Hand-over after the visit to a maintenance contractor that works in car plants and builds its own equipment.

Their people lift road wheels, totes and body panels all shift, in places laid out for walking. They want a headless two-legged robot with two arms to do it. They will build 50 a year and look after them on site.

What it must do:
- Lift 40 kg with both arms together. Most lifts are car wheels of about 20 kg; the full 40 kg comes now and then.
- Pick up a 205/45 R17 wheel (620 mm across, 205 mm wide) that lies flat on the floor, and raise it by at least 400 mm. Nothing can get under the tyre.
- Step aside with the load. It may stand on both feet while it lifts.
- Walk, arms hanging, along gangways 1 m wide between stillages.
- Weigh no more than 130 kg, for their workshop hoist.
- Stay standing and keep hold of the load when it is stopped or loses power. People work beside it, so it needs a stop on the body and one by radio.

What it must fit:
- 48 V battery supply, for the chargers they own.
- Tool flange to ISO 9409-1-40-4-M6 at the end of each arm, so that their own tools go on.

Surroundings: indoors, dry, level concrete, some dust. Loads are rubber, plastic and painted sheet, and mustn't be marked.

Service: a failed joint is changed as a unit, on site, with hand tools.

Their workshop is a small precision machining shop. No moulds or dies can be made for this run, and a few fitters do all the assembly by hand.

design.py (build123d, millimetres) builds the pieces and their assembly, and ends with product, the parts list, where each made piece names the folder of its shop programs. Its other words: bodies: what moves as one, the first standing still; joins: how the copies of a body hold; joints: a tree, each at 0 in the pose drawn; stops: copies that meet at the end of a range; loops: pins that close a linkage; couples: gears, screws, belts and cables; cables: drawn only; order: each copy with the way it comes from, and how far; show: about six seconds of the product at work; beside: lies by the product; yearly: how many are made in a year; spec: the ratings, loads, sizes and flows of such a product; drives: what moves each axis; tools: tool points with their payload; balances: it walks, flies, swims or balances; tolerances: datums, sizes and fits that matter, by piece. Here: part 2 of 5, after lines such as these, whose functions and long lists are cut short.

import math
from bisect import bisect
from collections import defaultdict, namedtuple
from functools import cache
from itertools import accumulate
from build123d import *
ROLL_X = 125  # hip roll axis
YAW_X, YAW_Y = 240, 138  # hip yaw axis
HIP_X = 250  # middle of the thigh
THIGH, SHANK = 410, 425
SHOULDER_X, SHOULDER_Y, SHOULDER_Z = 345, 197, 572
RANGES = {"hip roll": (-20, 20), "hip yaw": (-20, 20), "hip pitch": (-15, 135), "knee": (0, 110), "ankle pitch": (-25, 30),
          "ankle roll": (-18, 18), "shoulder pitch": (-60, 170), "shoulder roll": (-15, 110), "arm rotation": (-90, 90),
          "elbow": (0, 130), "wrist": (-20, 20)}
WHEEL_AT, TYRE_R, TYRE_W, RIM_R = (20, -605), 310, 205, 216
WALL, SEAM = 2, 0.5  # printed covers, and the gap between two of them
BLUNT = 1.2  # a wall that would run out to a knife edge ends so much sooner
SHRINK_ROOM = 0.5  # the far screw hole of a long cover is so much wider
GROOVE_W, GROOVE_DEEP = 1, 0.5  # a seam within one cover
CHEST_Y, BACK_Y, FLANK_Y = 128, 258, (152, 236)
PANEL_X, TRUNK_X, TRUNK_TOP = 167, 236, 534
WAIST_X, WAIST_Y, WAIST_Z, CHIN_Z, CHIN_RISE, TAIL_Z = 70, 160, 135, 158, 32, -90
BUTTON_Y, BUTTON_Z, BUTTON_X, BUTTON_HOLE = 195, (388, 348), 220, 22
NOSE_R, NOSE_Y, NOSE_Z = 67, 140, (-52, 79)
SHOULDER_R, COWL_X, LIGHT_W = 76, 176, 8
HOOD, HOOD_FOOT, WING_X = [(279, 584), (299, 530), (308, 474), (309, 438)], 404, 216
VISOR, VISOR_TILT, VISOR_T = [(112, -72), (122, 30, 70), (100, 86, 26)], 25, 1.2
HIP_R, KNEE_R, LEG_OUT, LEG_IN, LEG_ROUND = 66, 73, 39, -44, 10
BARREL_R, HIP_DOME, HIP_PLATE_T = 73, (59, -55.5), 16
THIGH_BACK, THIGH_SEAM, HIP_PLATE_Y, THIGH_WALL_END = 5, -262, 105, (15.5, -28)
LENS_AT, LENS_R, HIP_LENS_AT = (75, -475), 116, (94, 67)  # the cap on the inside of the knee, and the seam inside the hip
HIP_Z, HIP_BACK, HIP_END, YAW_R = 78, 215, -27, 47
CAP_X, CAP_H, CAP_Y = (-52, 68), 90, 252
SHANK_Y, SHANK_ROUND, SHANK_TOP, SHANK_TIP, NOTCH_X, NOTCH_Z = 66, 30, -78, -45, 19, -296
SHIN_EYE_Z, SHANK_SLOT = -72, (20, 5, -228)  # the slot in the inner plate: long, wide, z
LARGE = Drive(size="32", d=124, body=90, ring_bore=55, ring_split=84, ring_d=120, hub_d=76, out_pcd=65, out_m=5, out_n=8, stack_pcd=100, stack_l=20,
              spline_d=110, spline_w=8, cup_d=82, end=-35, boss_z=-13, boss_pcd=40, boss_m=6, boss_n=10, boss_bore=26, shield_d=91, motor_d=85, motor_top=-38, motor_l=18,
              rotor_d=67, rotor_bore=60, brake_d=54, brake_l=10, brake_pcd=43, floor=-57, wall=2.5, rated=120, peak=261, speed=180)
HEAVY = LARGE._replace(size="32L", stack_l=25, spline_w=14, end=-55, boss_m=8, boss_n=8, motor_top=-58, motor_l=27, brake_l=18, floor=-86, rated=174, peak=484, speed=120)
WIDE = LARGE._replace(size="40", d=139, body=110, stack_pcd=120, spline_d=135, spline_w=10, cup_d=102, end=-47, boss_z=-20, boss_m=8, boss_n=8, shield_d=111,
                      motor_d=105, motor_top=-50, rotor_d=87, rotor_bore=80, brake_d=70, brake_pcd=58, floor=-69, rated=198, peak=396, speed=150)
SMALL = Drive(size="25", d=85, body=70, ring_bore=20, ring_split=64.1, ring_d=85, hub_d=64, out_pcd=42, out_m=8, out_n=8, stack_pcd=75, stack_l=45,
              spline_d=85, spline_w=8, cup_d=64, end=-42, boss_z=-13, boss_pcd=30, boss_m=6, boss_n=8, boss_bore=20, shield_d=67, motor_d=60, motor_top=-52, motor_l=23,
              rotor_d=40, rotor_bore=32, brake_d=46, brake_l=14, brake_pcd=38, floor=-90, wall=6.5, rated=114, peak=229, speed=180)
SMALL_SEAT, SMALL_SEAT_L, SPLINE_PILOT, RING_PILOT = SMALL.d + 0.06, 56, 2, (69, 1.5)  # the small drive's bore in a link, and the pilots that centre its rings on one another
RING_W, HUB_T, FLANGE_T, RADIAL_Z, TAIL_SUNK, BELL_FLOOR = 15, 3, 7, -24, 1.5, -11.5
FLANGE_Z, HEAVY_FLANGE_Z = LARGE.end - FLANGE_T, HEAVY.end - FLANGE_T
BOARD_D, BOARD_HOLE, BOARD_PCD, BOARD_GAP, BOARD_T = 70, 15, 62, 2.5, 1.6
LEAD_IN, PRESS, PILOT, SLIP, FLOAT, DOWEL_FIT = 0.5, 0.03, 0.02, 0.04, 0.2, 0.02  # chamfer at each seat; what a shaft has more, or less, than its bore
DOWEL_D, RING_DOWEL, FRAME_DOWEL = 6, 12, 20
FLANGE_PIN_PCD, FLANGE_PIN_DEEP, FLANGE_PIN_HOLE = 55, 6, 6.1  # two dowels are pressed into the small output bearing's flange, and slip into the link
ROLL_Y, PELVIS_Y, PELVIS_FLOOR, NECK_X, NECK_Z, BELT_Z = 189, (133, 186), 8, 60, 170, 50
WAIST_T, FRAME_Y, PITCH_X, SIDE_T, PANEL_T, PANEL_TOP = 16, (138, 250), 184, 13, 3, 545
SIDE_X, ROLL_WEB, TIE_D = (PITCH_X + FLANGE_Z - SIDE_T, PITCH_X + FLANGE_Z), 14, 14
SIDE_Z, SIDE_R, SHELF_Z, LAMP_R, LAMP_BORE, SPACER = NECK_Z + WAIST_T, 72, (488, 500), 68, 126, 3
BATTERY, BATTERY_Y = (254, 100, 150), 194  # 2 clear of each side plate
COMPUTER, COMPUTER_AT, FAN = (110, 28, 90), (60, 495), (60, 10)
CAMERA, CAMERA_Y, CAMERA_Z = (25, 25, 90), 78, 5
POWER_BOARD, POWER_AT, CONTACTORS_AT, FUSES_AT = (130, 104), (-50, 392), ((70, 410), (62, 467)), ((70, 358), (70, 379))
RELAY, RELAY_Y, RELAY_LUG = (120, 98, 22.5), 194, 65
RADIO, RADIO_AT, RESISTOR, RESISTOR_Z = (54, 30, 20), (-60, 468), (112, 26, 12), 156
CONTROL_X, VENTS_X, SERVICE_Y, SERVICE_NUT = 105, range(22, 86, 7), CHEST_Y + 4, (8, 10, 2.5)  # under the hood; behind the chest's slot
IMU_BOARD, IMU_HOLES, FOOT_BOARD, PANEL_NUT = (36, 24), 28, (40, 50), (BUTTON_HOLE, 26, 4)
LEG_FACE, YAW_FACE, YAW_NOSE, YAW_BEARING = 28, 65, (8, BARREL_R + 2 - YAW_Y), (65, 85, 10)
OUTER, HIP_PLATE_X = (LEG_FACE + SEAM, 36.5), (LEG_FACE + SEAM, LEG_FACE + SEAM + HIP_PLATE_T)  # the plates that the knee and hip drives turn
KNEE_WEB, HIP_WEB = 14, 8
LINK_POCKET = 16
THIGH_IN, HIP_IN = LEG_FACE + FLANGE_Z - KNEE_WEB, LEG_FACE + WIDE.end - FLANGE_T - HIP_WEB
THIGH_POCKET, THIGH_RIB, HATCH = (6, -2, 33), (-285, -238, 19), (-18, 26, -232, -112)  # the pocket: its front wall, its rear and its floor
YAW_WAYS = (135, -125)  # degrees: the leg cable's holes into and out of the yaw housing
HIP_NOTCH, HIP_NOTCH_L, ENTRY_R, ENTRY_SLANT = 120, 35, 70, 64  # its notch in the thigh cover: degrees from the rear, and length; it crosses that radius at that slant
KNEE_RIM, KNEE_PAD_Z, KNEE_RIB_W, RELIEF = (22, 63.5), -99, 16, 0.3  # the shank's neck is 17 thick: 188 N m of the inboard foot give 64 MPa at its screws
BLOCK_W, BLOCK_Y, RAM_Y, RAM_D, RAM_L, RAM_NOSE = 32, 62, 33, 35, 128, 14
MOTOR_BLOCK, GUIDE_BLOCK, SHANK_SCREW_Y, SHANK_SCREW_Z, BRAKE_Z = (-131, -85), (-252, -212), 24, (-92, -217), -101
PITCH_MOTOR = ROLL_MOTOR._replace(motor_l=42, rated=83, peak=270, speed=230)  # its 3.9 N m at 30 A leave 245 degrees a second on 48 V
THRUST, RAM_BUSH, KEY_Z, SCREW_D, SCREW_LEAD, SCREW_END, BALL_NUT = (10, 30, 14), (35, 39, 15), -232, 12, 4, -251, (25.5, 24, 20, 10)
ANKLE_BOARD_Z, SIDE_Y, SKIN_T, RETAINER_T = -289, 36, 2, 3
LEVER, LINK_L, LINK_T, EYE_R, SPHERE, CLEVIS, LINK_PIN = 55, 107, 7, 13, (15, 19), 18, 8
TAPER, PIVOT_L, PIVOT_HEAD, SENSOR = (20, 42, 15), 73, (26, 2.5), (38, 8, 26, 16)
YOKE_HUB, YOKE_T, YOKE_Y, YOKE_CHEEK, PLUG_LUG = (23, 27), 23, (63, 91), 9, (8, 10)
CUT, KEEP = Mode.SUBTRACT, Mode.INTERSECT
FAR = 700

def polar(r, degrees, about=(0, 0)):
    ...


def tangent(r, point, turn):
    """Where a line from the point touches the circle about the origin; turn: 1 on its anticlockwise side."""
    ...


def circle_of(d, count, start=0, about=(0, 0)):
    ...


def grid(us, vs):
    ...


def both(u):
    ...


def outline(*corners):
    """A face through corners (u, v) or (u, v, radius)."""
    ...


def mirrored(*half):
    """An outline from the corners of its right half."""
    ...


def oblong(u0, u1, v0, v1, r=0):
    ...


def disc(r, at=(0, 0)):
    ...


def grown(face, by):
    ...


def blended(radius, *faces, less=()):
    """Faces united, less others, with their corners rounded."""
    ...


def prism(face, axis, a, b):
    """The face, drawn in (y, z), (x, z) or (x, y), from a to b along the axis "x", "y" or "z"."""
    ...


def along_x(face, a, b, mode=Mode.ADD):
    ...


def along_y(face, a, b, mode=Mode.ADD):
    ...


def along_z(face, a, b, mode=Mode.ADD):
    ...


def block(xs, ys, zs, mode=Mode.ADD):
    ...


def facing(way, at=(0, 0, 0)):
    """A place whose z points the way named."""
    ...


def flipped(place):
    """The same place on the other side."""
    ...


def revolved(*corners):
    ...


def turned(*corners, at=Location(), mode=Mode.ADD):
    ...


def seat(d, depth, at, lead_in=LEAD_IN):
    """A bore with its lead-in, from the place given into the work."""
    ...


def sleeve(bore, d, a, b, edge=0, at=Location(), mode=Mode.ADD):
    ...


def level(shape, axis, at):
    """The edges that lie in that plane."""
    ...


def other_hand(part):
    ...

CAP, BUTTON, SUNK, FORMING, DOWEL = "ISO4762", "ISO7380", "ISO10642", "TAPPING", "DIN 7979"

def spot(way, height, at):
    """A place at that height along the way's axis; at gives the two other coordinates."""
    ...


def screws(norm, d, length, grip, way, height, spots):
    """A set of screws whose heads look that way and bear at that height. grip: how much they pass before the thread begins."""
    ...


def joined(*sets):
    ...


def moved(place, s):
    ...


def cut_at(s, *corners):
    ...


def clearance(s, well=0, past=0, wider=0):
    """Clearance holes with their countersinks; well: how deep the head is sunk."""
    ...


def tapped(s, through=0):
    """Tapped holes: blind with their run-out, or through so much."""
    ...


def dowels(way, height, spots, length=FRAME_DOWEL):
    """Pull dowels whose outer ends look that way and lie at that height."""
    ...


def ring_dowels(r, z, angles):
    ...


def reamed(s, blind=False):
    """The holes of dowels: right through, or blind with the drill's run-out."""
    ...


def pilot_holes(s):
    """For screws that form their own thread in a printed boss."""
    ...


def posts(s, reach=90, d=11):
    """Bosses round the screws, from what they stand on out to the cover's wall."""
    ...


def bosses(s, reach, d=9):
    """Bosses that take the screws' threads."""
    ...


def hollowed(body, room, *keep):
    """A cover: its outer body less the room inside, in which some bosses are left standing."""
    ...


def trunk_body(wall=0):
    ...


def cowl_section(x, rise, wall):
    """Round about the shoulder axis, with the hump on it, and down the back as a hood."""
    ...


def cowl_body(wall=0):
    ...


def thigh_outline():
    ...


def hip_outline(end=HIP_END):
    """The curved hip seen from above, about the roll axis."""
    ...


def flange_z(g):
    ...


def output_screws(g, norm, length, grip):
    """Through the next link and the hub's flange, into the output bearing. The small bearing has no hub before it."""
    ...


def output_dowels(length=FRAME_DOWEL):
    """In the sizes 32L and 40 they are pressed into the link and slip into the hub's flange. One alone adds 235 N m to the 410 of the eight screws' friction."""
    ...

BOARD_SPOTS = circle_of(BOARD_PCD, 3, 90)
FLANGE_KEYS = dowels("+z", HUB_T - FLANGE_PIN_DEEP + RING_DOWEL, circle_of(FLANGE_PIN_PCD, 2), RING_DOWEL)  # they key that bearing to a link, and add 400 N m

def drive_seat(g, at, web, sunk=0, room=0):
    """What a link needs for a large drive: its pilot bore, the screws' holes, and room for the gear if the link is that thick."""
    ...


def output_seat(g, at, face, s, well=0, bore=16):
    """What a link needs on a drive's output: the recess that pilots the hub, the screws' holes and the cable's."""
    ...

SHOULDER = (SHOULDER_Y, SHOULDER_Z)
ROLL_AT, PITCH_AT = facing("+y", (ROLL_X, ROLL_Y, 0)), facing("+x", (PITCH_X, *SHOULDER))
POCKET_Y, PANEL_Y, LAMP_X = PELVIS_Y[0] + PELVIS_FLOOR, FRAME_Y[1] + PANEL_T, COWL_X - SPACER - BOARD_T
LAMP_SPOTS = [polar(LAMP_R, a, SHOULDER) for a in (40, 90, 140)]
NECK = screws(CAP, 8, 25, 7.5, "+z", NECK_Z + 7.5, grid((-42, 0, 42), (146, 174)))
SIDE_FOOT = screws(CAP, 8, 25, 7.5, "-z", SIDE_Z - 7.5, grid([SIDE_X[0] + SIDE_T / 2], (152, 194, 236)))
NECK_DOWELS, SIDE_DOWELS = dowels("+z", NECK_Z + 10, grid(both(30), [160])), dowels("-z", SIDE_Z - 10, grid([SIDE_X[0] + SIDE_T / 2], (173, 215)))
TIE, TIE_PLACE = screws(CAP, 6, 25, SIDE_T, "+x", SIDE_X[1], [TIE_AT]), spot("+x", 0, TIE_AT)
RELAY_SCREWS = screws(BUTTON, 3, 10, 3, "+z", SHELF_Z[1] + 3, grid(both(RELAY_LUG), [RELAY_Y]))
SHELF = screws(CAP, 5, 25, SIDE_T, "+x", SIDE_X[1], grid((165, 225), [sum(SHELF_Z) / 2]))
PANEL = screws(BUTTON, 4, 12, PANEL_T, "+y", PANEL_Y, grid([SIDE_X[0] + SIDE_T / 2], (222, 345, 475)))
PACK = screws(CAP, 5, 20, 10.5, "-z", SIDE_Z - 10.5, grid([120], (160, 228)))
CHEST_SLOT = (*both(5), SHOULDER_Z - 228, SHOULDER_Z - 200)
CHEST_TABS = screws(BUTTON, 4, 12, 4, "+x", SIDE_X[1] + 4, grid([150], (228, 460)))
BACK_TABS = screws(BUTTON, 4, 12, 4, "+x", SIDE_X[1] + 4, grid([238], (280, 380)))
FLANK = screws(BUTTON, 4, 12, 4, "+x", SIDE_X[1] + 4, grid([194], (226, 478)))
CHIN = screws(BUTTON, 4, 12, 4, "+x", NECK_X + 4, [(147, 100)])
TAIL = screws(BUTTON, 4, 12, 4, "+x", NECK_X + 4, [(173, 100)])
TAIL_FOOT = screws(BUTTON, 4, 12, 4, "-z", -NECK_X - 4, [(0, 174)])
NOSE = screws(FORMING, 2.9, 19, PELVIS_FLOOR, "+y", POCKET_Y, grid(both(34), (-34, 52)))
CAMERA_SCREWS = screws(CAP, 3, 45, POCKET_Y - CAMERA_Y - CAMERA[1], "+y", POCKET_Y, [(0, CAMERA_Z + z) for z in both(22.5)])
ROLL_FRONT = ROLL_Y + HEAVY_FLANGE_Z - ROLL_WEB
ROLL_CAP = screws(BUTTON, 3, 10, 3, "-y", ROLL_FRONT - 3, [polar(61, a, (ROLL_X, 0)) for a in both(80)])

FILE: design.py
LAMP = screws(CAP, 3, 45, COWL_X + LIGHT_W - 3.5 - SIDE_X[1], "+x", COWL_X + LIGHT_W - 3.5, LAMP_SPOTS)
WING = screws(FORMING, 2.9, 13, 3, "+x", COWL_X + 3, [(280, 462), (281, 525)])
GRILLE = screws(FORMING, 2.9, 13, 3, "-z", HOOD[-1][1] - 3, grid(both(140), [299]))
COMPUTERS = [spot("+y", PANEL_Y, (x, COMPUTER_AT[1])) for x in both(COMPUTER_AT[0])]
FAN_AT, FAN_SPOTS = Pos(0, 15, COMPUTER[1]), grid(both(25), both(25))
CASE = screws(BUTTON, 4, 8, PANEL_T, "-z", -PANEL_T, grid(both(45), both(35)))
FAN_SCREWS = moved(FAN_AT, screws(BUTTON, 4, 16, FAN[1], "+z", FAN[1], FAN_SPOTS))
POWER_SPOTS = grid(both(POWER_BOARD[0] / 2 - 5), both(POWER_BOARD[1] / 2 - 5))
POWER = screws(BUTTON, 3, 8, BOARD_T + SPACER, "-y", FRAME_Y[1] - SPACER - BOARD_T, [(POWER_AT[0] + u, POWER_AT[1] + v) for u, v in POWER_SPOTS])
SWITCH_FOOT = 5.5  # the flange of a contactor, a fuse holder or the receiver: its screws end within the panel, short of the computer
SWITCHGEAR = screws(BUTTON, 3, 8, SWITCH_FOOT, "-y", FRAME_Y[1] - SWITCH_FOOT, [(x + u, z) for x, z in (*CONTACTORS_AT, *FUSES_AT, RADIO_AT) for u in both(32)])
SOCKET_AT = Pos(0, (BACK_Y + HOOD[-1][0]) / 2, (HOOD_FOOT + HOOD[-1][1]) / 2) * Rot(180 + math.degrees(math.atan2(HOOD[-1][1] - HOOD_FOOT, HOOD[-1][0] - BACK_Y)), 0, 0)
RESET_AT, RELEASE_AT = (SOCKET_AT * Pos(x, 0, 0) for x in both(CONTROL_X))
SERVICE_AT = spot("-y", SERVICE_Y, (0, sum(CHEST_SLOT[2:]) / 2))
RESISTOR_SCREWS = screws(BUTTON, 3, 8, 2, "+y", PELVIS_Y[1] + 2, grid(both(RESISTOR[0] / 2 - 4), [RESISTOR_Z]))


def two_sided(s):
    return s._replace(seats=[*s.seats, *map(flipped, s.seats)])


@cache
def make_pelvis():
    with BuildPart() as p:
        along_y(blended(9, *(disc(HIP_R, (x, 0)) for x in both(ROLL_X)), oblong(-ROLL_X, ROLL_X, -NECK_X, BELT_Z), oblong(-NECK_X, NECK_X, 0, NECK_Z)), *PELVIS_Y)
        for at in (ROLL_AT, flipped(ROLL_AT)):
            sleeve(0, 2 * HIP_R, ROLL_FRONT - ROLL_Y, PELVIS_Y[0] - ROLL_Y, at=at)
            drive_seat(HEAVY, at, ROLL_WEB, sunk=PELVIS_Y[1] - ROLL_Y - HEAVY_FLANGE_Z)
        along_y(oblong(-NECK_X + 10, NECK_X - 10, -46, 142, 12), POCKET_Y, FAR, CUT)
        along_y(mirrored((18, 42, 12), (38, 72, 20), (38, 130, 12)), 0, FAR, CUT)  # cable way
        tapped(NECK)
        tapped(TAIL_FOOT)
        reamed(NECK_DOWELS, blind=True)
        for s in (CHIN, TAIL):
            tapped(two_sided(s), through=10)
        tapped(two_sided(ROLL_CAP))
        tapped(RESISTOR_SCREWS)
        clearance(NOSE)
        clearance(CAMERA_SCREWS)
    return p.part


@cache
def make_waist_plate():
    with BuildPart() as p:
        along_z(oblong(-SIDE_X[1] - 2, SIDE_X[1] + 2, FRAME_Y[0] - 3, FRAME_Y[1], 6), NECK_Z, SIDE_Z)
        along_z(oblong(-50, 50, 198, 238, 12), 0, FAR, CUT)  # cable way
        for x in both(88):
            along_z(oblong(x - 24, x + 24, 150, 238, 12), NECK_Z + 6, FAR, CUT)
        clearance(NECK, well=8.5)
        clearance(two_sided(SIDE_FOOT), well=8.5)
        clearance(two_sided(PACK), well=5.5)
        reamed(NECK_DOWELS)
        reamed(two_sided(SIDE_DOWELS))
    return p.part


@cache
def make_left_side_plate():
    with BuildSketch() as s:
        add([disc(SIDE_R, SHOULDER), oblong(*FRAME_Y, SIDE_Z, SHOULDER_Z)])
        fillet([v for v in s.vertices() if abs(v.X - FRAME_Y[1]) < 0.01 and v.Y > SIDE_Z + 1], 12)
        add(oblong(0, FRAME_Y[0], 0, FAR), mode=CUT)
        add([oblong(156, 232, *zs, 15) for zs in ((238, 330), (348, 462))], mode=CUT)
    with BuildPart() as p:
        along_x(s.sketch, *SIDE_X)
        drive_seat(LARGE, PITCH_AT, SIDE_T)
        for through in (CHEST_TABS, BACK_TABS, FLANK, LAMP):
            tapped(through, through=SIDE_T)
        tapped(SIDE_FOOT)
        tapped(PANEL)
        reamed(SIDE_DOWELS, blind=True)
        for s in (SHELF, TIE):
            clearance(s)
    return p.part


@cache
def make_right_side_plate():
    return other_hand(make_left_side_plate())


@cache
def make_shelf():
    with BuildPart() as p:
        along_z(oblong(-SIDE_X[0], SIDE_X[0], FRAME_Y[0] + 8, FRAME_Y[1] - 6), *SHELF_Z)
        for xs in ((-108, -70), (-60, 60), (70, 108)):
            along_z(oblong(*xs, 158, 232, 12), 0, FAR, CUT)
        tapped(two_sided(SHELF))
        tapped(RELAY_SCREWS, through=SHELF_Z[1] - SHELF_Z[0])
    return p.part


def shoulder_tie_section():
    return [(0, -SIDE_X[0]), (TIE_D / 2, -SIDE_X[0]), (TIE_D / 2, SIDE_X[0]), (0, SIDE_X[0])]


@cache
def make_shoulder_tie():
    """With the shelf it takes the squeeze's moment from one side plate to the other."""
    with BuildPart() as p:
        turned(*shoulder_tie_section())
        tapped(moved(TIE_PLACE.inverse(), two_sided(TIE)))
    return p.part


@cache
def make_safety_relay():
    w, d, h = RELAY
    with BuildPart() as p:
        along_z(oblong(*both(w / 2), RELAY_Y - d / 2, RELAY_Y + d / 2, 2), SHELF_Z[1], SHELF_Z[1] + h)
        along_z(oblong(*both(RELAY_LUG + 5), RELAY_Y - 6, RELAY_Y + 6, 4), SHELF_Z[1], SHELF_Z[1] + RELAY_SCREWS.grip)
        clearance(RELAY_SCREWS)
    return p.part


def rear_panel_outline():
    with BuildSketch() as s:
        add(mirrored((SIDE_X[0] - 4, PANEL_TOP, 6), (SIDE_X[0] - 4, SHELF_Z[1], 4), (SIDE_X[1], SHELF_Z[1], 4), (SIDE_X[1], SIDE_Z + 14, 4)))
        add([oblong(-95, 95, 222, 318, 20), oblong(-98, -10, 356, 428, 15), oblong(22, 62, 433, 449, 7)], mode=CUT)
    return s.sketch


@cache
def make_rear_panel():
    with BuildPart() as p:
        along_y(rear_panel_outline(), FRAME_Y[1], PANEL_Y)
        clearance(two_sided(PANEL))
        for at in COMPUTERS:
            clearance(moved(at, CASE))
        tapped(POWER, through=PANEL_T)
        tapped(SWITCHGEAR, through=PANEL_T)
    return p.part


def thread_holes(s, spare=1.5):
    """The threads of a bought unit."""
    cut_at(s, (0, -s.grip), (s.d / 2, -s.grip), (s.d / 2, -s.length - spare), (0, -s.length - spare))


@cache
def make_battery():
    """It stands on the waist plate, screwed from below into its inserts."""
    with BuildPart() as p:
        along_x(oblong(BATTERY_Y - BATTERY[1] / 2, BATTERY_Y + BATTERY[1] / 2, SIDE_Z, SIDE_Z + BATTERY[2], 6), *both(BATTERY[0] / 2))
        block((60, 100), (180, 204), (SIDE_Z + BATTERY[2], SIDE_Z + BATTERY[2] + 8))  # its plug
        along_z(oblong(-24, 24, 216, FAR, 8), 0, FAR, CUT)  # the leg cables pass behind it
        thread_holes(two_sided(PACK))
    return p.part


@cache
def make_computer():
    w, d, h = COMPUTER
    with BuildPart() as p:
        along_z(oblong(*both(w / 2), *both(h / 2), 5), 0, d)
        for k in range(-4, 5):  # its fins
            block((4.5 * k - 1.2, 4.5 * k + 1.2), both(FAR), (d - 10, FAR), CUT)
        thread_holes(CASE)
        thread_holes(FAN_SCREWS)
    return p.part


@cache
def make_fan():
    with BuildPart() as p:
        along_z(oblong(*both(FAN[0] / 2), *both(FAN[0] / 2), 4), 0, FAN[1])
        sleeve(26, FAN[0] - 4, 0, FAN[1], mode=CUT)
        for a in range(0, 360, 60):
            add(Rot(0, 0, a) * Pos(20.5, 0, FAN[1] / 2) * Rot(30, 0, 0) * Solid.make_box(17, 13, 1, Plane((-8.5, -6.5, -0.5))))
        for at in FAN_SPOTS:
            along_z(disc(2.25, at), 0, FAN[1], CUT)
    return p.part


@cache
def make_switchgear(d, high):
    """A contactor or a fuse holder: a body with two studs, on a flange."""
    with BuildPart() as p:
        along_z(oblong(-38, 38, -9, 9, 6), 0, SWITCH_FOOT)
        along_z(oblong(-24, 24, -d / 2, d / 2, d / 2 - 1), 0, high)
        for x in both(1):
            along_z(disc(3, (12 * x, 0)), high, high + 10)
            along_z(disc(1.7, (32 * x, 0)), 0, SWITCH_FOOT, CUT)
    return p.part


@cache
def make_radio_receiver():
    w, d, h = RADIO
    with BuildPart() as p:
        along_z(oblong(-38, 38, -9, 9, 6), 0, SWITCH_FOOT)
        along_z(oblong(*both(w / 2), *both(d / 2), 3), 0, h)
        for x in both(32):
            along_z(disc(1.7, (x, 0)), 0, SWITCH_FOOT, CUT)
    return p.part


@cache
def make_braking_resistor():
    """The pelvis is its heat sink."""
    w, h, t = RESISTOR
    with BuildPart() as p:
        for half, thick in ((w / 2, RESISTOR_SCREWS.grip), (w / 2 - 9, t)):
            along_y(oblong(-half, half, RESISTOR_Z - h / 2, RESISTOR_Z + h / 2, 2), PELVIS_Y[1], PELVIS_Y[1] + thick)
        clearance(RESISTOR_SCREWS)
    return p.part


@cache
def make_service_socket():
    """A panel socket with an M8 x 0.5 thread: the panel's face is z = 0."""
    with BuildPart() as p:
        turned((0, -12), (3, -12), (3, -8), (4, -8), (4, 0), (4.8, 0), (4.8, 1.5), (4, 1.5), (4, 4), (2.8, 4), (2.8, -2), (0, -2))
    return p.part


@cache
def make_button(head):
    """A panel part with an M22 x 1 thread: the panel's face is z = 0."""
    with BuildPart() as p:
        turned((0, -24), (9, -24), (9, -14), (11, -14), (11, 0), (13, 0), (13, 2, -0.8), (9.5, 2), (9.5, 1), (8.5, 1), (8.5, head, -0.5), (0, head))
    return p.part


@cache
def make_nut(bore, flats, high):
    with BuildPart() as p:
        along_z(outline(*circle_of(corners := flats / math.cos(math.pi / 6), 6)), 0, high)
        sleeve(bore, corners + 0.2, 0, high, (corners + 0.2 - flats) / 2 - 0.1, mode=KEEP)
    return p.part


@cache
def make_power_board():
    """Six fused outlets and four buses for the limbs, the converters for logic, the precharge, the braking chopper, the brakes' release feed and the charger's ideal diode."""
    with BuildPart() as p:
        along_z(oblong(*both(POWER_BOARD[0] / 2), *both(POWER_BOARD[1] / 2)), 0, BOARD_T)
        for at in POWER_SPOTS:
            along_z(disc(1.6, at), 0, BOARD_T, CUT)
    return p.part


@cache
def make_imu_board():
    with BuildPart() as p:
        along_z(oblong(*both(IMU_BOARD[0] / 2), *both(IMU_BOARD[1] / 2)), 0, BOARD_T)
        for x in both(IMU_HOLES / 2):
            along_z(disc(1.6, (x, 0)), 0, BOARD_T, CUT)
    return p.part


@cache
def make_foot_board():
    """The bridge converters of a foot's four load cells."""
    with BuildPart() as p:
        along_z(oblong(*both(FOOT_BOARD[0] / 2), *both(FOOT_BOARD[1] / 2)), 0, BOARD_T)
        for x in both(IMU_HOLES / 2):
            along_z(disc(1.6, (x, 0)), 0, BOARD_T, CUT)
    return p.part


def imu_screws(at):
    return moved(at, screws(BUTTON, 3, 10, BOARD_T + SPACER, "+z", BOARD_T + SPACER, grid(both(IMU_HOLES / 2), [0])))


LAMP_HOLES = [(y - SHOULDER_Y, z - SHOULDER_Z) for y, z in LAMP_SPOTS]


@cache
def make_light_board():
    with BuildPart() as p:
        sleeve(LAMP_BORE, 2 * SIDE_R - 1, 0, BOARD_T)
        for at in LAMP_HOLES:
            along_z(disc(1.6, at), 0, BOARD_T, CUT)
    return p.part


@cache
def make_light_ring():
    with BuildPart() as p:
        sleeve(LAMP_BORE, 2 * SHOULDER_R, 0, LIGHT_W, 0.5)
        clearance(screws(CAP, 3, LAMP.length, LIGHT_W, "+z", LIGHT_W - 3.5, LAMP_HOLES), well=3.5)
    return p.part


@cache
def make_camera():
    with BuildPart() as p:
        along_y(oblong(*both(CAMERA[0] / 2), CAMERA_Z - CAMERA[2] / 2, CAMERA_Z + CAMERA[2] / 2, 12), CAMERA_Y, CAMERA_Y + CAMERA[1])
        for z in (-32, -8, 18, 33):  # lenses and projector
            along_y(disc(4.5, (0, CAMERA_Z + z)), CAMERA_Y, CAMERA_Y + 1, CUT)
        thread_holes(CAMERA_SCREWS, 0.5)
    return p.part


@cache
def make_camera_mount():
    with BuildPart() as p:
        along_y(oblong(-10, 10, CAMERA_Z - 31, CAMERA_Z + 31, 8), CAMERA_Y + CAMERA[1], PELVIS_Y[0])
        along_y(oblong(-6, 6, CAMERA_Z - 15, CAMERA_Z + 15, 4), 0, FAR, CUT)
        clearance(CAMERA_SCREWS)
    return p.part


@cache
def make_nose():
    bodies = []
    for wall in (0, WALL):
        bodies.append(Pos(0, NOSE_Y, 0) * revolved((0, NOSE_Z[0] + wall), (NOSE_R - wall, NOSE_Z[0] + wall, 12 - wall), (NOSE_R - wall, NOSE_Z[1] - wall, 5 - wall), (0, NOSE_Z[1] - wall)))
    with BuildPart() as p:
        hollowed(*bodies, *bosses(NOSE, 70))
        along_y(oblong(-16, 16, CAMERA_Z - 49, CAMERA_Z + 49, 15), NOSE_Y - NOSE_R - 1.5, NOSE_Y - NOSE_R + 3.5)  # the rim of the camera's window
        along_y(oblong(-11, 11, CAMERA_Z - 44, CAMERA_Z + 44, 10), 0, NOSE_Y, CUT)
        block(both(FAR), (PELVIS_Y[0], FAR), both(FAR), CUT)
        for x in both(ROLL_X):
            along_y(disc(HIP_R + SEAM, (x, 0)), ROLL_FRONT - SEAM, FAR, CUT)
        along_x(disc(32.5, (NOSE_Y + 2, 0)) & oblong(ROLL_FRONT - SEAM, FAR, *both(FAR)), -FAR, FAR, CUT)  # the wall ends blunt at the roll drives
        along_x(oblong(92, NOSE_Y, -7, 7, 6), -FAR, FAR, CUT)  # leg cables
        pilot_holes(NOSE)
    return p.part


@cache
def make_roll_cap():
    """Its skirt covers the drive's screws; its round crown leaves room for the hip to yaw."""
    at, high = facing("-y", (0, ROLL_FRONT, 0)), 41
    s = moved(Pos(-ROLL_X, 0, 0), ROLL_CAP)
    with BuildPart() as p:
        turned((0, high), (51, high, 24), (51, 14), (57, 8), (57, 0), (57 - WALL, 0), (57 - WALL, 7), (51 - WALL, 13), (51 - WALL, high - WALL, 24 - WALL), (0, high - WALL), at=at)
        add(posts(s, 3, 10))
        block((-FAR, 0), (ROLL_FRONT - 28, FAR), both(7), CUT)  # leg cable
        clearance(s)
    return p.part


def chin(lift=0):
    """All that lies below the curved seam at the bottom of chest and back."""
    x, z = PANEL_X + 5, CHIN_Z + lift
    return Face(Wire([Edge.make_three_point_arc((-x, z + CHIN_RISE), (0, z), (x, z + CHIN_RISE)),
                      *Wire.make_polygon([(x, z + CHIN_RISE), (x, -FAR), (-x, -FAR), (-x, z + CHIN_RISE)], close=False).edges()]))

def tabs(s, to_y):
    """Tabs from a panel to the side plates."""
    return [prism(oblong(min(q.Y, to_y) - 7, max(q.Y, to_y) + 7, q.Z - 10, q.Z + 10, 4), "x", q.X, q.X - math.copysign(s.grip, q.X)) for q in (at.position for at in s.seats)]


@cache
def make_chest():
    """With a sunk slot for the service socket."""
    s = two_sided(CHEST_TABS)
    with BuildPart() as p:
        hollowed(trunk_body(), trunk_body(WALL), *tabs(s, CHEST_Y), prism(grown(oblong(*CHEST_SLOT, 4), WALL), "y", 0, SERVICE_Y + WALL))
        block(both(PANEL_X), (0, WAIST_Y), (0, TRUNK_TOP), KEEP)
        along_y(chin(), 0, FAR, CUT)
        along_x(disc(SHOULDER_R + 1, SHOULDER), -FAR, FAR, CUT)
        along_y(oblong(*CHEST_SLOT, 4), 0, SERVICE_Y, CUT)
        add(SERVICE_AT * prism(disc(SERVICE_NUT[0] / 2 + 0.2), "z", -WALL, 0), mode=CUT)
        clearance(s)
    return p.part


@cache
def make_back():
    s = two_sided(BACK_TABS)
    with BuildPart() as p:
        hollowed(trunk_body(), trunk_body(WALL), *tabs(s, BACK_Y))
        block(both(PANEL_X), (SHOULDER_Y, FAR), (0, HOOD_FOOT + 4), KEEP)
        along_y(chin(), 0, FAR, CUT)
        clearance(s)
    return p.part


@cache
def make_waist_cover():
    s = two_sided(CHIN)
    with BuildPart() as p:
        hollowed(trunk_body(), trunk_body(WALL), *posts(s, 40))
        along_y(chin(-SEAM), 0, WAIST_Y, KEEP)
        block(both(PANEL_X), (0, FAR), (NOSE_Z[1] + SEAM, FAR), KEEP)
        clearance(s, well=40)
    return p.part


@cache
def make_tail():
    s = two_sided(TAIL)
    with BuildPart() as p:
        hollowed(trunk_body(), trunk_body(WALL), *posts(s, 40))
        along_y(chin(-SEAM), WAIST_Y + SEAM, FAR, KEEP)
        block(both(PANEL_X), (0, FAR), both(FAR), KEEP)
        block(both(FAR), (0, ROLL_Y + SEAM), (-FAR, NOSE_Z[1] + SEAM), CUT)
        along_z(oblong(-12, 12, 164, BACK_Y - 1, 4), -NECK_X - TAIL_FOOT.grip, -NECK_X)
        block(both(1.5), (ROLL_Y + 1, BACK_Y - 8), (TAIL_Z + 1, -NECK_X - 1))
        clearance(s, well=40)
        clearance(TAIL_FOOT)
    return p.part


def flank(buttons):
    recess = oblong(BUTTON_Y - 17, BUTTON_Y + 17, BUTTON_Z[1] - 17, BUTTON_Z[0] + 17, 16)
    saddle = prism(disc(SHOULDER_R + 2 + WALL, SHOULDER), "x", -FAR, FAR)
    with BuildPart() as p:
        hollowed(trunk_body(), trunk_body(WALL), saddle, *posts(FLANK, 120, 13), *([prism(grown(recess, WALL), "x", BUTTON_X - 3, FAR)] if buttons else []))
        block((PANEL_X + SEAM, FAR), (0, FAR), (0, TRUNK_TOP - 4), KEEP)
        along_x(disc(SHOULDER_R + 2, SHOULDER), -FAR, FAR, CUT)
        add([place * Solid.make_cylinder(6.5, PANEL_X + 1 - SIDE_X[1], Plane.XY.offset(-FLANK.grip)) for place in FLANK.seats])
        clearance(FLANK, well=120)
        if buttons:
            along_x(recess, BUTTON_X, FAR, CUT)
            for z in BUTTON_Z:
                along_x(disc(BUTTON_HOLE / 2 + 0.2, (BUTTON_Y, z)), PANEL_X, FAR, CUT)
    return p.part


@cache
def make_left_flank():
    return flank(buttons=False)


@cache
def make_right_flank():
    """With a recess for the stop and the power button."""
    return other_hand(flank(buttons=True))


def visor_window(gap=0):
    return Pos(0, *SHOULDER) * Rot(-VISOR_TILT, 0, 0) * prism(grown(mirrored(*VISOR), gap), "y", -150, 0)


@cache
def make_cowl():
    end = prism(oblong(BACK_Y + 2, FAR, 0, SHOULDER_Z), "x", COWL_X - 10, FAR).cut(prism(disc(SHOULDER_R, SHOULDER), "x", 0, FAR))
    lugs = [prism(oblong(LAMP_R - 4.5, LAMP_R + 30, -5, 5, 3).rotate(Axis.Z, a).translate(SHOULDER), "x", SIDE_X[1], LAMP_X) for a in (40, 90, 140)]
    kept = [end, *lugs, *(b.translate((0, 4, 0)) for b in bosses(GRILLE, 16, 17))]
    mouth = prism(oblong(BACK_Y + 10, HOOD[-1][0] - 2 * BLUNT, HOOD[-1][1] - 1, HOOD[-1][1] + 3), "x", *both(COWL_X))
    backing = prism(oblong(0, SHOULDER_Y, TRUNK_TOP, FAR), "x", *both(VISOR[1][0] + 4)).cut(cowl_body(WALL + VISOR_T))  # the wall stays as thick behind the visor
    with BuildPart() as p:
        hollowed(cowl_body(), cowl_body(WALL) + mouth, backing, *kept, *(k.mirror(Plane.YZ) for k in kept[:4]))
        block(both(COWL_X), (0, FAR), (HOOD[-1][1], FAR), KEEP)
        block(both(FAR), (0, BACK_Y + SEAM), (0, TRUNK_TOP + 1), CUT)
        add(visor_window(0.3).cut(cowl_body(VISOR_T + 0.1)), mode=CUT)
        clearance(two_sided(LAMP))
        pilot_holes(two_sided(WING))
        pilot_holes(GRILLE)
    return p.part


@cache
def make_visor():
    with BuildPart() as p:
        add(cowl_body())
        add(visor_window(), mode=KEEP)
        add(cowl_body(VISOR_T), mode=CUT)
        block(both(FAR), (0, FAR), (0, TRUNK_TOP + 1), CUT)
    return p.part


@cache
def make_grille():
    """The underside of the hood: air for the computers, the charging socket, the reset button and the brakes' release switch"""
    with BuildPart() as p:
        hollowed(cowl_body(), cowl_body(WALL), *posts(GRILLE, 30), *(prism(oblong(0, FAR, 0, FAR), "x", x, 2 * x) for x in both(COWL_X - WALL)))
        block(both(COWL_X), (BACK_Y + SEAM, HOOD[-1][0] - BLUNT), (0, HOOD[-1][1]), KEEP)
        for x in (k * x for x in VENTS_X for k in both(1)):
            add(SOCKET_AT * prism(oblong(x - 2, x + 2, -18, 18, 1.9), "z", -8, 5), mode=CUT)
        for at in (SOCKET_AT, RESET_AT, RELEASE_AT):
            add(at * prism(disc(BUTTON_HOLE / 2 + 0.2), "z", -8, 5), mode=CUT)
        clearance(GRILLE, well=30)
    return p.part


@cache
def make_left_wing():
    bodies = []
    for wall in (0, WALL):
        body = Solid.extrude(Face(cowl_section(COWL_X - wall, 0, wall)), (WING_X - COWL_X, 0, 0))
        body &= prism(outline((0, HOOD[-1][1] - 14 + wall), (WING_X - wall, HOOD[-1][1] - 14 + wall, 38 - wall), (WING_X - wall, FAR), (0, FAR)), "y", BACK_Y + SEAM + wall, FAR)
        bodies.append(body.cut(prism(disc(SHOULDER_R + 2 + wall, SHOULDER), "x", 0, FAR)))
    with BuildPart() as p:
        hollowed(*bodies, *posts(WING, 60))
        block((0, FAR), (0, FAR), (SHOULDER_Z - 6, FAR), CUT)  # its tip ends blunt
        clearance(WING, well=60)
    return p.part


@cache
def make_right_wing():
    return other_hand(make_left_wing())


@cache
def make_tyre():
    r, w = TYRE_R, TYRE_W / 2
    half = [(RIM_R, w - 18), (RIM_R + 30, w, 40), (r, w, 24), (r, 48), (r - 6, 47), (r - 6, 42), (r, 41), (r, 18), (r - 6, 17), (r - 6, 12), (r, 11)]
    inside = [(r - 14, w - 9, 16), (RIM_R + 30, w - 9), (RIM_R, w - 28)]
    with BuildPart() as p:
        turned(*half, *((c[0], -c[1], *c[2:]) for c in half[::-1]), *((c[0], -c[1], *c[2:]) for c in inside[::-1]), *inside, at=Pos(0, 0, w))
        cut = prism(outline((-1.5, 52), (1.5, 52), (23.5, w + 1), (20.5, w + 1)), "x", r - 5, r + 5)
        add([Pos(0, 0, w) * Rot(0, 0, a) * Rot(flip, 0, 0) * cut for a in range(0, 360, 8) for flip in (0, 180)], mode=CUT)
    return p.part


@cache
def make_rim():
    top, low = TYRE_W - 10, 10
    with BuildPart() as p:
        turned((RIM_R, low), (RIM_R, top), (RIM_R - 16, top), (RIM_R - 26, top - 10), (70, top - 16), (34, top - 26), (34, top - 50), (RIM_R - 8, top - 30), (RIM_R - 8, low))
        for a in range(0, 360, 60):
            along_z(outline((*polar(55, a), 10), polar(RIM_R - 8, a - 22) + (18,), polar(RIM_R - 8, a + 22) + (18,)), 0, FAR, CUT)
        for at in circle_of(100, 4):
            along_z(disc(7, at), 0, FAR, CUT)
    return p.part


# ================================================================ hip
YAW = (YAW_X - ROLL_X, YAW_Y)
HIP_ROLL_AT, YAW_AT, WALL_Z = facing("+y", (0, ROLL_Y, 0)), Pos(0, 0, YAW_FACE), YAW_FACE + 1
HIP_OUT = moved(HIP_ROLL_AT, output_screws(HEAVY, CAP, 25, 12))
HIP_KEYS = moved(HIP_ROLL_AT, output_dowels())
YAW_WELL = 5  # the button heads lie under the lid
YAW_OUT = moved(Pos(*YAW) * YAW_AT, output_screws(SMALL, BUTTON, 16, HIP_Z - YAW_WELL - YAW_FACE))  # class 10.9: their friction carries 350 N m
YAW_KEYS = moved(Pos(*YAW) * YAW_AT, FLANGE_KEYS)
HIP_TOP, HIP_BOTTOM = (screws(CAP, 6, 20, 5.5, way, k * (WALL_Z + 5.5), grid((-15, 25, 65, 105), [202])) for way, k in (("+z", 1), ("-z", -1)))
TOP_DOWELS, BOTTOM_DOWELS = (dowels(way, k * HIP_Z, [(5, 202), (120, 198)]) for way, k in (("+z", 1), ("-z", -1)))
LID = screws(SUNK, 3, 8, WALL, "+z", HIP_Z + WALL, [(-5, 208), (45, 208), (90, 208), *(polar(39, a, YAW) for a in (22.5, 202.5))])
HIP_CAP = screws(BUTTON, 3, 10, 3, "+y", HIP_BACK + 3, grid([32], both(31)))
YAW_RING, YAW_WAY_Z = ring_dowels(YAW_R, YAW_FACE + RADIAL_Z, (0, 60, 120, 180)), -44
HIP_IN_YAW = Pos(HIP_X - YAW_X, -YAW_Y, 0)
LEG_AT, KNEE_AT = facing("+x", (LEG_FACE, 0, 0)), facing("+x", (LEG_FACE, 0, -THIGH))
LEG_OUTPUT, LEG_KEYS = moved(LEG_AT, output_screws(WIDE, CAP, 25, 11)), moved(LEG_AT, output_dowels(RING_DOWEL))
HIP_LAP = screws(SUNK, 8, 30, HIP_PLATE_T, "+x", HIP_PLATE_X[1], [*grid([HIP_PLATE_Y - 22], (-48, -16, 16, 48)), *grid([HIP_PLATE_Y - 11], (-32, 0, 32))])
DISC_SPOTS = grid(both(28), both(46))
HIP_DISC = screws(SUNK, 3, 8, WALL, "+x", HIP_PLATE_X[1] + WALL, DISC_SPOTS)
KNEE_OUTPUT = moved(LEG_AT, output_screws(LARGE, SUNK, 20, LEG_OUT - LEG_FACE))
SPARE_Z = (-146, -160)
SKIN = screws(SUNK, 3, 8, SKIN_T, "+x", LEG_OUT + SKIN_T, [*grid(both(50), both(32)), *grid([0], (*SPARE_Z, -SHANK - 28))])
BLANKS = screws(SUNK, 3, 8, 0, "-x", -LEG_OUT, grid([0], SPARE_Z))  # two spare threads inside the shank


@cache
def make_hip_link():
    """The curved wall between the hip's top and bottom plates."""
    end, face = HIP_END - 18, ROLL_Y + 1
    with BuildPart() as p:
        along_z(hip_outline(end), -WALL_Z, WALL_Z)
        along_z(outline((-FAR, face), (132, face, 50), (146, 179), (146, FAR), (-FAR, FAR)), -FAR, FAR, KEEP)
        along_y(outline((end, -20, 20), (HIP_END, -WALL_Z), (FAR, -WALL_Z), (FAR, WALL_Z), (HIP_END, WALL_Z), (end, 20, 20)), 0, FAR, KEEP)
        output_seat(HEAVY, HIP_ROLL_AT, 1, HIP_OUT, well=14)
        reamed(HIP_KEYS)
        along_y(oblong(47, 114, -43, 43, 8.5), face, face + LINK_POCKET, CUT)
        along_y(oblong(47, 76, -8, 8, 7.5), 0, FAR, CUT)  # cable way
        for s in (HIP_TOP, HIP_BOTTOM, HIP_CAP):
            tapped(s)
        reamed(joined(TOP_DOWELS, BOTTOM_DOWELS), blind=True)
    return p.part


@cache
def make_left_hip_top_plate():
    with BuildPart() as p:
        along_z(hip_outline(), WALL_Z, HIP_Z)
        output_seat(SMALL, Pos(*YAW) * YAW_AT, 1, YAW_OUT, well=YAW_WELL, bore=0)
        cut_at(YAW_KEYS, (0, 7), (FLANGE_PIN_HOLE / 2, 7), (FLANGE_PIN_HOLE / 2, -RING_DOWEL), (0, -RING_DOWEL))
        clearance(HIP_TOP, well=6.5)
        reamed(TOP_DOWELS)
        tapped(LID, through=HIP_Z - WALL_Z)
    return p.part


@cache
def make_right_hip_top_plate():
    return other_hand(make_left_hip_top_plate())


@cache
def make_left_hip_bottom_plate():
    """Its hollow spigot leaves room for the yaw drive's plugs."""
    r, top = (YAW_BEARING[0] + 0.01) / 2, YAW_BEARING[2] - YAW_FACE
    with BuildPart() as p:
        along_z(hip_outline(), -HIP_Z, -WALL_Z)
        turned((0, -WALL_Z), (r + 2, -WALL_Z), (r + 2, -YAW_FACE), (r, -YAW_FACE), (r, top, -LEAD_IN), (0, top), at=Pos(*YAW))
        along_z(disc(r - 3, YAW), 4 - HIP_Z, 0, CUT)
        clearance(HIP_BOTTOM, well=6.5)
        reamed(BOTTOM_DOWELS)
    return p.part


@cache
def make_right_hip_bottom_plate():
    return other_hand(make_left_hip_bottom_plate())


@cache
def make_left_hip_lid():
    with BuildPart() as p:
        along_z(hip_outline(), HIP_Z, HIP_Z + WALL)
        clearance(LID)
    return p.part


@cache
def make_right_hip_lid():
    return other_hand(make_left_hip_lid())


@cache
def make_hip_cap():
    """Covers the roll drive's screws, and the cable that comes through its shaft."""
    bodies = []
    for wall in (0, WALL):
        body = prism(oblong(CAP_X[0] + wall, CAP_X[1] - wall, *both(CAP_H / 2 - wall), CAP_H / 2 - 1 - wall), "y", HIP_BACK - wall, CAP_Y - wall)
        bodies.append(body.fillet(6 - wall, level(body, "y", CAP_Y - wall)))
    with BuildPart() as p:
        hollowed(*bodies, *posts(HIP_CAP))
        clearance(HIP_CAP, well=60)
    return p.part


@cache
def make_left_yaw_housing():
    x, y = HIP_X - YAW_X + OUTER[0], HIP_PLATE_Y - YAW_Y + SEAM
    with BuildSketch() as s:
        add([disc(YAW_R), outline(tangent(YAW_R, YAW_NOSE, -1), (*YAW_NOSE, 11), (YAW_R, YAW_NOSE[1]), (YAW_R, 0))])
        add(oblong(x, FAR, -FAR, y), mode=CUT)
    with BuildPart() as p:
        along_z(s.sketch, -YAW_FACE, YAW_FACE)
        seat(SMALL_SEAT, SMALL_SEAT_L, YAW_AT)  # the body's weight rests on its shoulder
        along_z(disc(SMALL.d / 2 - 2), -YAW_FACE, YAW_FACE, CUT)
        seat(YAW_BEARING[1] - PRESS, YAW_BEARING[2], facing("-z", (0, 0, -YAW_FACE)))
        for a in YAW_WAYS:  # cable ways
            add(Rot(0, 0, a) * prism(disc(7, (0, YAW_WAY_Z)), "x", 0, 60), mode=CUT)
        reamed(YAW_RING)
        tapped(moved(HIP_IN_YAW, HIP_LAP))
    return p.part


@cache
def make_right_yaw_housing():
    return other_hand(make_left_yaw_housing())


def hip_plate_outline():
    (u, v), corner = tangent(BARREL_R, (HIP_PLATE_Y, YAW_FACE), 1), (HIP_PLATE_Y, YAW_FACE, 4)
    return blended(0, disc(BARREL_R), outline((u, v), (u, -v), (corner[0], -corner[1], 4), corner)).face()


@cache
def make_hip_plate():
    """The whole leg hangs on it. It is pocketed only before the hub, where nothing bends it."""
    pocket = blended(6.2, disc(BARREL_R - 4), less=[disc(WIDE.hub_d / 2 + 5), oblong(DISC_SPOTS[0][0] - 5, FAR, *both(FAR))])
    with BuildPart() as p:
        along_x(hip_plate_outline(), *HIP_PLATE_X)
        along_x(pocket, HIP_PLATE_X[0] + 3, FAR, CUT)
        output_seat(WIDE, LEG_AT, SEAM, LEG_OUTPUT, well=5.5, bore=0)
        reamed(LEG_KEYS)
        clearance(HIP_LAP)
        tapped(HIP_DISC)
    return p.part


@cache
def make_hip_disc():
    with BuildPart() as p:
        along_x(hip_plate_outline(), HIP_PLATE_X[1], HIP_PLATE_X[1] + WALL)
        clearance(HIP_DISC)
    return p.part


# ================================================================ thigh
def inner_screws(x, spots):
    return screws(BUTTON, 3, 10, 3, "-x", x - 3, spots)


UPPER_RING, UPPER_PAD = inner_screws(HIP_IN, [polar(64, a) for a in (15, 165)]), inner_screws(THIGH_RIB[2], [(-50, THIGH_SEAM + 10)])
LOWER_RING, LOWER_PAD = inner_screws(THIGH_IN, [polar(60, 180, (0, -THIGH))]), inner_screws(THIGH_RIB[2], [(-32, THIGH_SEAM - 14)])
LENS = inner_screws(THIGH_IN, [polar(60, a, (0, -THIGH)) for a in (0, -75)])
HATCH_X = sum(HATCH[:2]) / 2
HATCH_SCREWS = screws(SUNK, 3, 8, WALL, "+y", THIGH_BACK + WALL, grid([HATCH_X], (HATCH[2] + 8, HATCH[3] - 8)))
THIGH_IMU = spot("-x", THIGH_RIB[2], (-23, THIGH_SEAM + 11))


@cache
def make_left_thigh():
    (wall, rear, floor), top, low, r = THIGH_POCKET, -BARREL_R - 4, -THIGH + KNEE_R + 2, BARREL_R + 1

    def pocket(*zs):
        return outline(*((wall - HIP_R + (KNEE_R - HIP_R) * z / THIGH, z, 11) for z in zs), *((rear, z, 11) for z in zs[::-1]))

    with BuildPart() as p:
        along_x(thigh_outline(), THIGH_IN, LEG_OUT)
        fillet(level(p.part, "x", LEG_OUT), LEG_ROUND)
        along_x(disc(BARREL_R), HIP_IN, THIGH_IN)
        for end in RANGES["hip pitch"]:  # room for the hip plate
            along_x(Rot(0, 0, end) * outline((-r, -r, r), (FAR, -r), (FAR, r), (-r, r, r)), LEG_FACE - SEAM, FAR, CUT)
        along_x(disc(KNEE_R + 1, (0, -THIGH)), KNEE_RIM[0] - SEAM, FAR, CUT)  # and for the shank
        drive_seat(WIDE, LEG_AT, HIP_WEB, sunk=-flange_z(WIDE) - SEAM)
        drive_seat(LARGE, KNEE_AT, KNEE_WEB, sunk=KNEE_RIM[0] - SEAM - LEG_FACE - FLANGE_Z, room=2 * KNEE_R - 10)
        along_x(pocket(low, top), THIGH_IN, THIGH_RIB[2], CUT)
        for zs in ((low, THIGH_RIB[0]), (THIGH_RIB[1], top)):
            along_x(pocket(*zs), THIGH_IN, floor, CUT)
        along_y(oblong(HATCH[0] + 6, HATCH[1] - 6, HATCH[2] + 16, HATCH[3] - 16, 6), rear - 1, FAR, CUT)
        tapped(HATCH_SCREWS, through=THIGH_BACK - rear)
        for s, web in ((UPPER_RING, HIP_WEB), (LOWER_RING, KNEE_WEB), (LENS, KNEE_WEB)):
            tapped(s, through=web)
        for s in (UPPER_PAD, LOWER_PAD, imu_screws(THIGH_IMU)):
            tapped(s)
    return p.part


@cache
def make_right_thigh():
    return other_hand(make_left_thigh())


@cache
def make_hatch():
    with BuildPart() as p:
        along_y(oblong(HATCH[0] - HATCH_X, HATCH[1] - HATCH_X, *HATCH[2:], 4), THIGH_BACK, THIGH_BACK + WALL)
        clearance(moved(Pos(-HATCH_X, 0, 0), HATCH_SCREWS))
    return p.part


def thigh_cover(ring, pad=None, dome=False):
    """The whole inner cover, with the bosses of one of its three parts."""
    bodies = []
    for wall in (0, WALL):
        body = prism(grown(thigh_outline(), -wall), "x", LEG_IN + wall, THIGH_IN + wall)
        body = body.fillet(7 - wall, level(body, "x", LEG_IN + wall))
        if dome:
            (r, x), foot = HIP_DOME, -LEG_IN - 4.5
            body += facing("-x") * revolved((0, foot), (BARREL_R - 1.5 - 1.3 * wall, foot), (r - 0.5 * wall, -x - wall, 8 - wall), (0, -x - wall))
        bodies.append(body)
    hollowed(*bodies, *posts(ring, d=10))
    if pad:
        add(posts(pad, THIGH_RIB[2] - LEG_IN - 1))
        clearance(pad, well=80, wider=SHRINK_ROOM)
    clearance(ring, well=30)


@cache
def make_left_upper_thigh_cover():
    with BuildPart() as p:
        thigh_cover(UPPER_RING, UPPER_PAD, dome=True)
        along_x(disc(BARREL_R + 0.2), HIP_IN, FAR, CUT)
        along_x(outline((-FAR, THIGH_WALL_END[1]), (-FAR, FAR), (FAR, FAR), (FAR, -FAR), (THIGH_WALL_END[0], -FAR), THIGH_WALL_END), HIP_IN, FAR, CUT)  # the walls end blunt at the barrel
        along_x(disc(LENS_R + GROOVE_W, HIP_LENS_AT).cut(disc(LENS_R, HIP_LENS_AT)), -FAR, HIP_DOME[1] + GROOVE_DEEP, CUT)
        block(both(FAR), both(FAR), (-FAR, THIGH_SEAM), CUT)
        with BuildSketch(Plane.YZ.offset(THIGH_IN - 8)):  # the eye that guides a strap or cable
            add(oblong(-84, -67.8, -238, -172, 6))
            add(oblong(-79.5, -71, -232, -178, 3), mode=CUT)
        extrude(amount=7)
        add(Rot(HIP_NOTCH, 0, 0) * prism(oblong(HIP_IN - 10, HIP_IN + 1, *both(HIP_NOTCH_L / 2)), "y", 62, 80), mode=CUT)  # the leg cable enters
    return p.part


@cache
def make_right_upper_thigh_cover():
    return other_hand(make_left_upper_thigh_cover())


@cache
def make_left_lower_thigh_cover():
    with BuildPart() as p:
        thigh_cover(LOWER_RING, LOWER_PAD)
        block(both(FAR), both(FAR), (THIGH_SEAM - SEAM, FAR), CUT)
        along_x(disc(LENS_R + SEAM, LENS_AT), -FAR, FAR, CUT)
    return p.part


@cache
def make_right_lower_thigh_cover():
    return other_hand(make_left_lower_thigh_cover())


@cache
def make_left_knee_lens():
    with BuildPart() as p:
        thigh_cover(LENS)
        along_x(disc(LENS_R, LENS_AT), -FAR, FAR, KEEP)
        along_x(oblong(32, FAR, -FAR, FAR).cut(disc(LENS_R - 3, LENS_AT)) & disc(KNEE_R, (0, KNEE_R - THIGH)), -FAR, FAR, CUT)  # a notch to lever it off
        along_x(disc(5, polar(52, -30, (0, -THIGH))), -FAR, LEG_IN + 5, CUT)  # the leg cable leaves
    return p.part


@cache
def make_right_knee_lens():
    return other_hand(make_left_knee_lens())


# ================================================================ shank
ANKLE, PIN_HOLE, GROMMET_AT = (0, -SHANK), LINK_PIN - DOWEL_FIT, (0, 85 - SHANK)
OUTER_ROWS, INNER_ROWS = ([screws(SUNK, 5, 16 if face == BLOCK_W else 25, LEG_OUT - face, way, k * LEG_OUT, grid(both(SHANK_SCREW_Y), [z])) for z, face in zip(SHANK_SCREW_Z, (upper, BLOCK_W))]
                          for way, k, upper in (("+x", 1, KNEE_RIM[0]), ("-x", -1, BLOCK_W)))
TIES = screws(CAP, 6, 45, 33, "-x", KNEE_RIM[0] - 33, grid([0], (-110, -124)))  # they take the moment of the foot, which stands inboard
RETAINER = screws(BUTTON, 4, 10, RETAINER_T, "+z", MOTOR_BLOCK[1] + RETAINER_T, grid(both(15), [k * (RAM_Y + v) for k in both(1) for v in both(15)]))
ENCODER_EAR = 19
ENCODER = screws(CAP, 3, 12, RETAINER_T + 2, "+z", MOTOR_BLOCK[1] + RETAINER_T + 2, grid(both(ENCODER_EAR), both(RAM_Y)))
CAN_Z = PITCH_MOTOR.motor_top - PITCH_MOTOR.motor_l  # the motors' tubes end here
ANKLE_AXES = {k * RAM_Y: Pos(0, k * RAM_Y, 0) * Rot(0, 0, 70 * k) for k in both(1)}
BRAKES_AT = {y: axis * Pos(0, 0, BRAKE_Z) * Rot(180, 0, 0) * Pos(0, 0, -SMALL.floor) for y, axis in ANKLE_AXES.items()}
ANKLE_BRAKES = {y: moved(at, screws(SUNK, 3, 20, MOTOR_BLOCK[1] - BRAKE_Z, "-z", SMALL.floor + BRAKE_Z - MOTOR_BLOCK[1], circle_of(SMALL.brake_pcd, 2))) for y, at in BRAKES_AT.items()}
BRAKE_LEADS = grid([0], both(RAM_Y - 21))
BEARING_Z = MOTOR_BLOCK[1] - THRUST[2]


def ridge_screws(way, zs):
    return screws(SUNK, 4, 10, SHANK_Y - BLOCK_Y, way, SHANK_Y * (1 if way == "+y" else -1), grid([0], zs))


CALF, SHIN_LOW = ridge_screws("+y", SHANK_SCREW_Z), ridge_screws("-y", (SHANK_SCREW_Z[1], GUIDE_BLOCK[0] + 7))
GUARD = screws(BUTTON, 4, 10, 4, "-y", -BLOCK_Y - 4, [(0, SHANK_SCREW_Z[0])])
ANKLE_BOARDS = [spot(way, k * (BLOCK_W - SPACER), (0, ANKLE_BOARD_Z)) for way, k in (("-x", 1), ("+x", -1))]
ANKLE_BOARD_SCREWS = [moved(at, screws(BUTTON, 2.5, 10, BOARD_T + SPACER, "+z", BOARD_T, BOARD_SPOTS)) for at in ANKLE_BOARDS]


@cache
def knee_plate_outline():
    with BuildSketch() as s:
        add([disc(KNEE_R), outline((-SIDE_Y, 0), (-SIDE_Y, -SHANK + SHANK_TIP + 10, 12), (0, -SHANK + SHANK_TIP - 2, 80), (SIDE_Y, -SHANK + SHANK_TIP + 10, 12), (SIDE_Y, 0))])
        fillet([v for v in s.vertices() if abs(abs(v.X) - SIDE_Y) < 0.01 and v.Y > -100], 16)
    return s.sketch

@cache
def make_shank_outer():
    with BuildPart() as p:
        along_x(knee_plate_outline(), OUTER[0], LEG_OUT)
        block((0, BLOCK_W), both(FAR), (-FAR, MOTOR_BLOCK[0] - 1), CUT)
        along_x((knee_plate_outline() & oblong(*both(FAR), KNEE_PAD_Z, FAR)).cut(disc(KNEE_RIM[1])), KNEE_RIM[0], OUTER[0])
        along_x(oblong(*both(KNEE_RIB_W), MOTOR_BLOCK[0], -KNEE_R - 3, 7), KNEE_RIM[0], OUTER[0])  # rib and pad are one face, the motor block's only seat
        along_x(disc(13, ANKLE), YOKE_HUB[0], BLOCK_W)
        seat(PIVOT_HEAD[0] + 0.4, PIVOT_HEAD[1], spot("+x", LEG_OUT, ANKLE), 0.3)
        seat(TAPER[0], 20, spot("+x", LEG_OUT - PIVOT_HEAD[1], ANKLE))
        output_seat(LARGE, LEG_AT, SEAM, KNEE_OUTPUT, bore=0)
        for s in OUTER_ROWS:
            clearance(s)
        tapped(SKIN, through=LEG_OUT - OUTER[0])
        tapped(TIES, through=LEG_OUT - KNEE_RIM[0])
        tapped(ANKLE_BOARD_SCREWS[0], through=LEG_OUT - BLOCK_W)
    return p.part


def shank_skin_outline():
    return knee_plate_outline().cut(*(disc(6, at) for at in grid(both(SHANK_SCREW_Y), SHANK_SCREW_Z))).face()


@cache
def make_shank_skin():
    """Covers the knee's screws and the ankle's pin."""
    with BuildPart() as p:
        along_x(shank_skin_outline(), LEG_OUT, LEG_OUT + SKIN_T)
        clearance(SKIN)
    return p.part


@cache
def make_shank_inner():
    with BuildPart() as p:
        along_x(mirrored((SIDE_Y, SHANK_TOP), (SIDE_Y, -SHANK + 95, 80), (14, -SHANK - 19, 16)), -LEG_OUT, -BLOCK_W)
        along_x(disc(13, ANKLE), -BLOCK_W, -YOKE_HUB[0])
        seat(TAPER[0], 20, spot("+x", -YOKE_HUB[0], ANKLE))
        seat(PIVOT_HEAD[0] + 0.4, 1.5, spot("-x", -LEG_OUT, ANKLE), 0.3)
        along_x(disc(5, GROMMET_AT), -FAR, FAR, CUT)  # the foot's cable
        with BuildSketch(Plane.YZ), Locations((0, SHANK_SLOT[2])):  # it vents the cable way
            SlotOverall(*SHANK_SLOT[:2])
        extrude(amount=-LEG_OUT, mode=CUT)
        clearance(joined(*INNER_ROWS))
        tapped(BLANKS, through=LEG_OUT - BLOCK_W)
        tapped(ANKLE_BOARD_SCREWS[1], through=LEG_OUT - BLOCK_W)
    return p.part


@cache
def make_grommet():
    t = LEG_OUT - BLOCK_W
    with BuildPart() as p:
        turned((3.5, -1.5), (6.5, -1.5, 1), (6.5, 0), (5, 0), (5, t), (6.5, t), (6.5, t + 1.5, 1), (3.5, t + 1.5))
    return p.part


def shank_block(z, row, ways=both(BLOCK_W)):
    along_z(oblong(*both(BLOCK_W), *both(BLOCK_Y), 24), *z)
    for x in ways:  # cable ways
        along_z(oblong(x - 16, x + 16, -10, 10, 8.5), *z, CUT)
    tapped(OUTER_ROWS[row], through=0 if row else 12)
    tapped(INNER_ROWS[row])


@cache
def make_motor_block():
    """Each screw has, from above, its thrust bearing, its brake and its motor."""
    with BuildPart() as p:
        shank_block(MOTOR_BLOCK, 0, ways=[-BLOCK_W])
        block((OUTER[0] - RELIEF, FAR), both(FAR), both(FAR), CUT)
        block((KNEE_RIM[0], FAR), both(FAR), (KNEE_PAD_Z - SEAM, FAR), CUT)
        block((KNEE_RIM[0], FAR), both(KNEE_RIB_W + 1), both(FAR), CUT)  # for the outer plate's rib
        clearance(TIES, well=BLOCK_W)
        for y in both(RAM_Y):
            along_z(disc(PITCH_MOTOR.motor_d / 2 + 1.5, (0, y)), CAN_Z, MOTOR_BLOCK[0])
            seat(THRUST[1], THRUST[2], Pos(0, y, MOTOR_BLOCK[1]))
            seat(PITCH_MOTOR.motor_d, PITCH_MOTOR.motor_l - 3, facing("-z", (0, y, CAN_Z)))
            along_z(disc(SMALL.brake_d / 2 + 0.2, (0, y)), CAN_Z, BRAKE_Z, CUT)
            along_z(disc(12.5, (0, y)), *MOTOR_BLOCK, CUT)
            clearance(ANKLE_BRAKES[y])
        for at in BRAKE_LEADS:
            along_z(disc(1.6, at), BRAKE_Z, 0, CUT)
        tapped(RETAINER)
        tapped(ENCODER)
        for way in ("+y", "-y"):
            tapped(ridge_screws(way, SHANK_SCREW_Z[:1]))
    return p.part
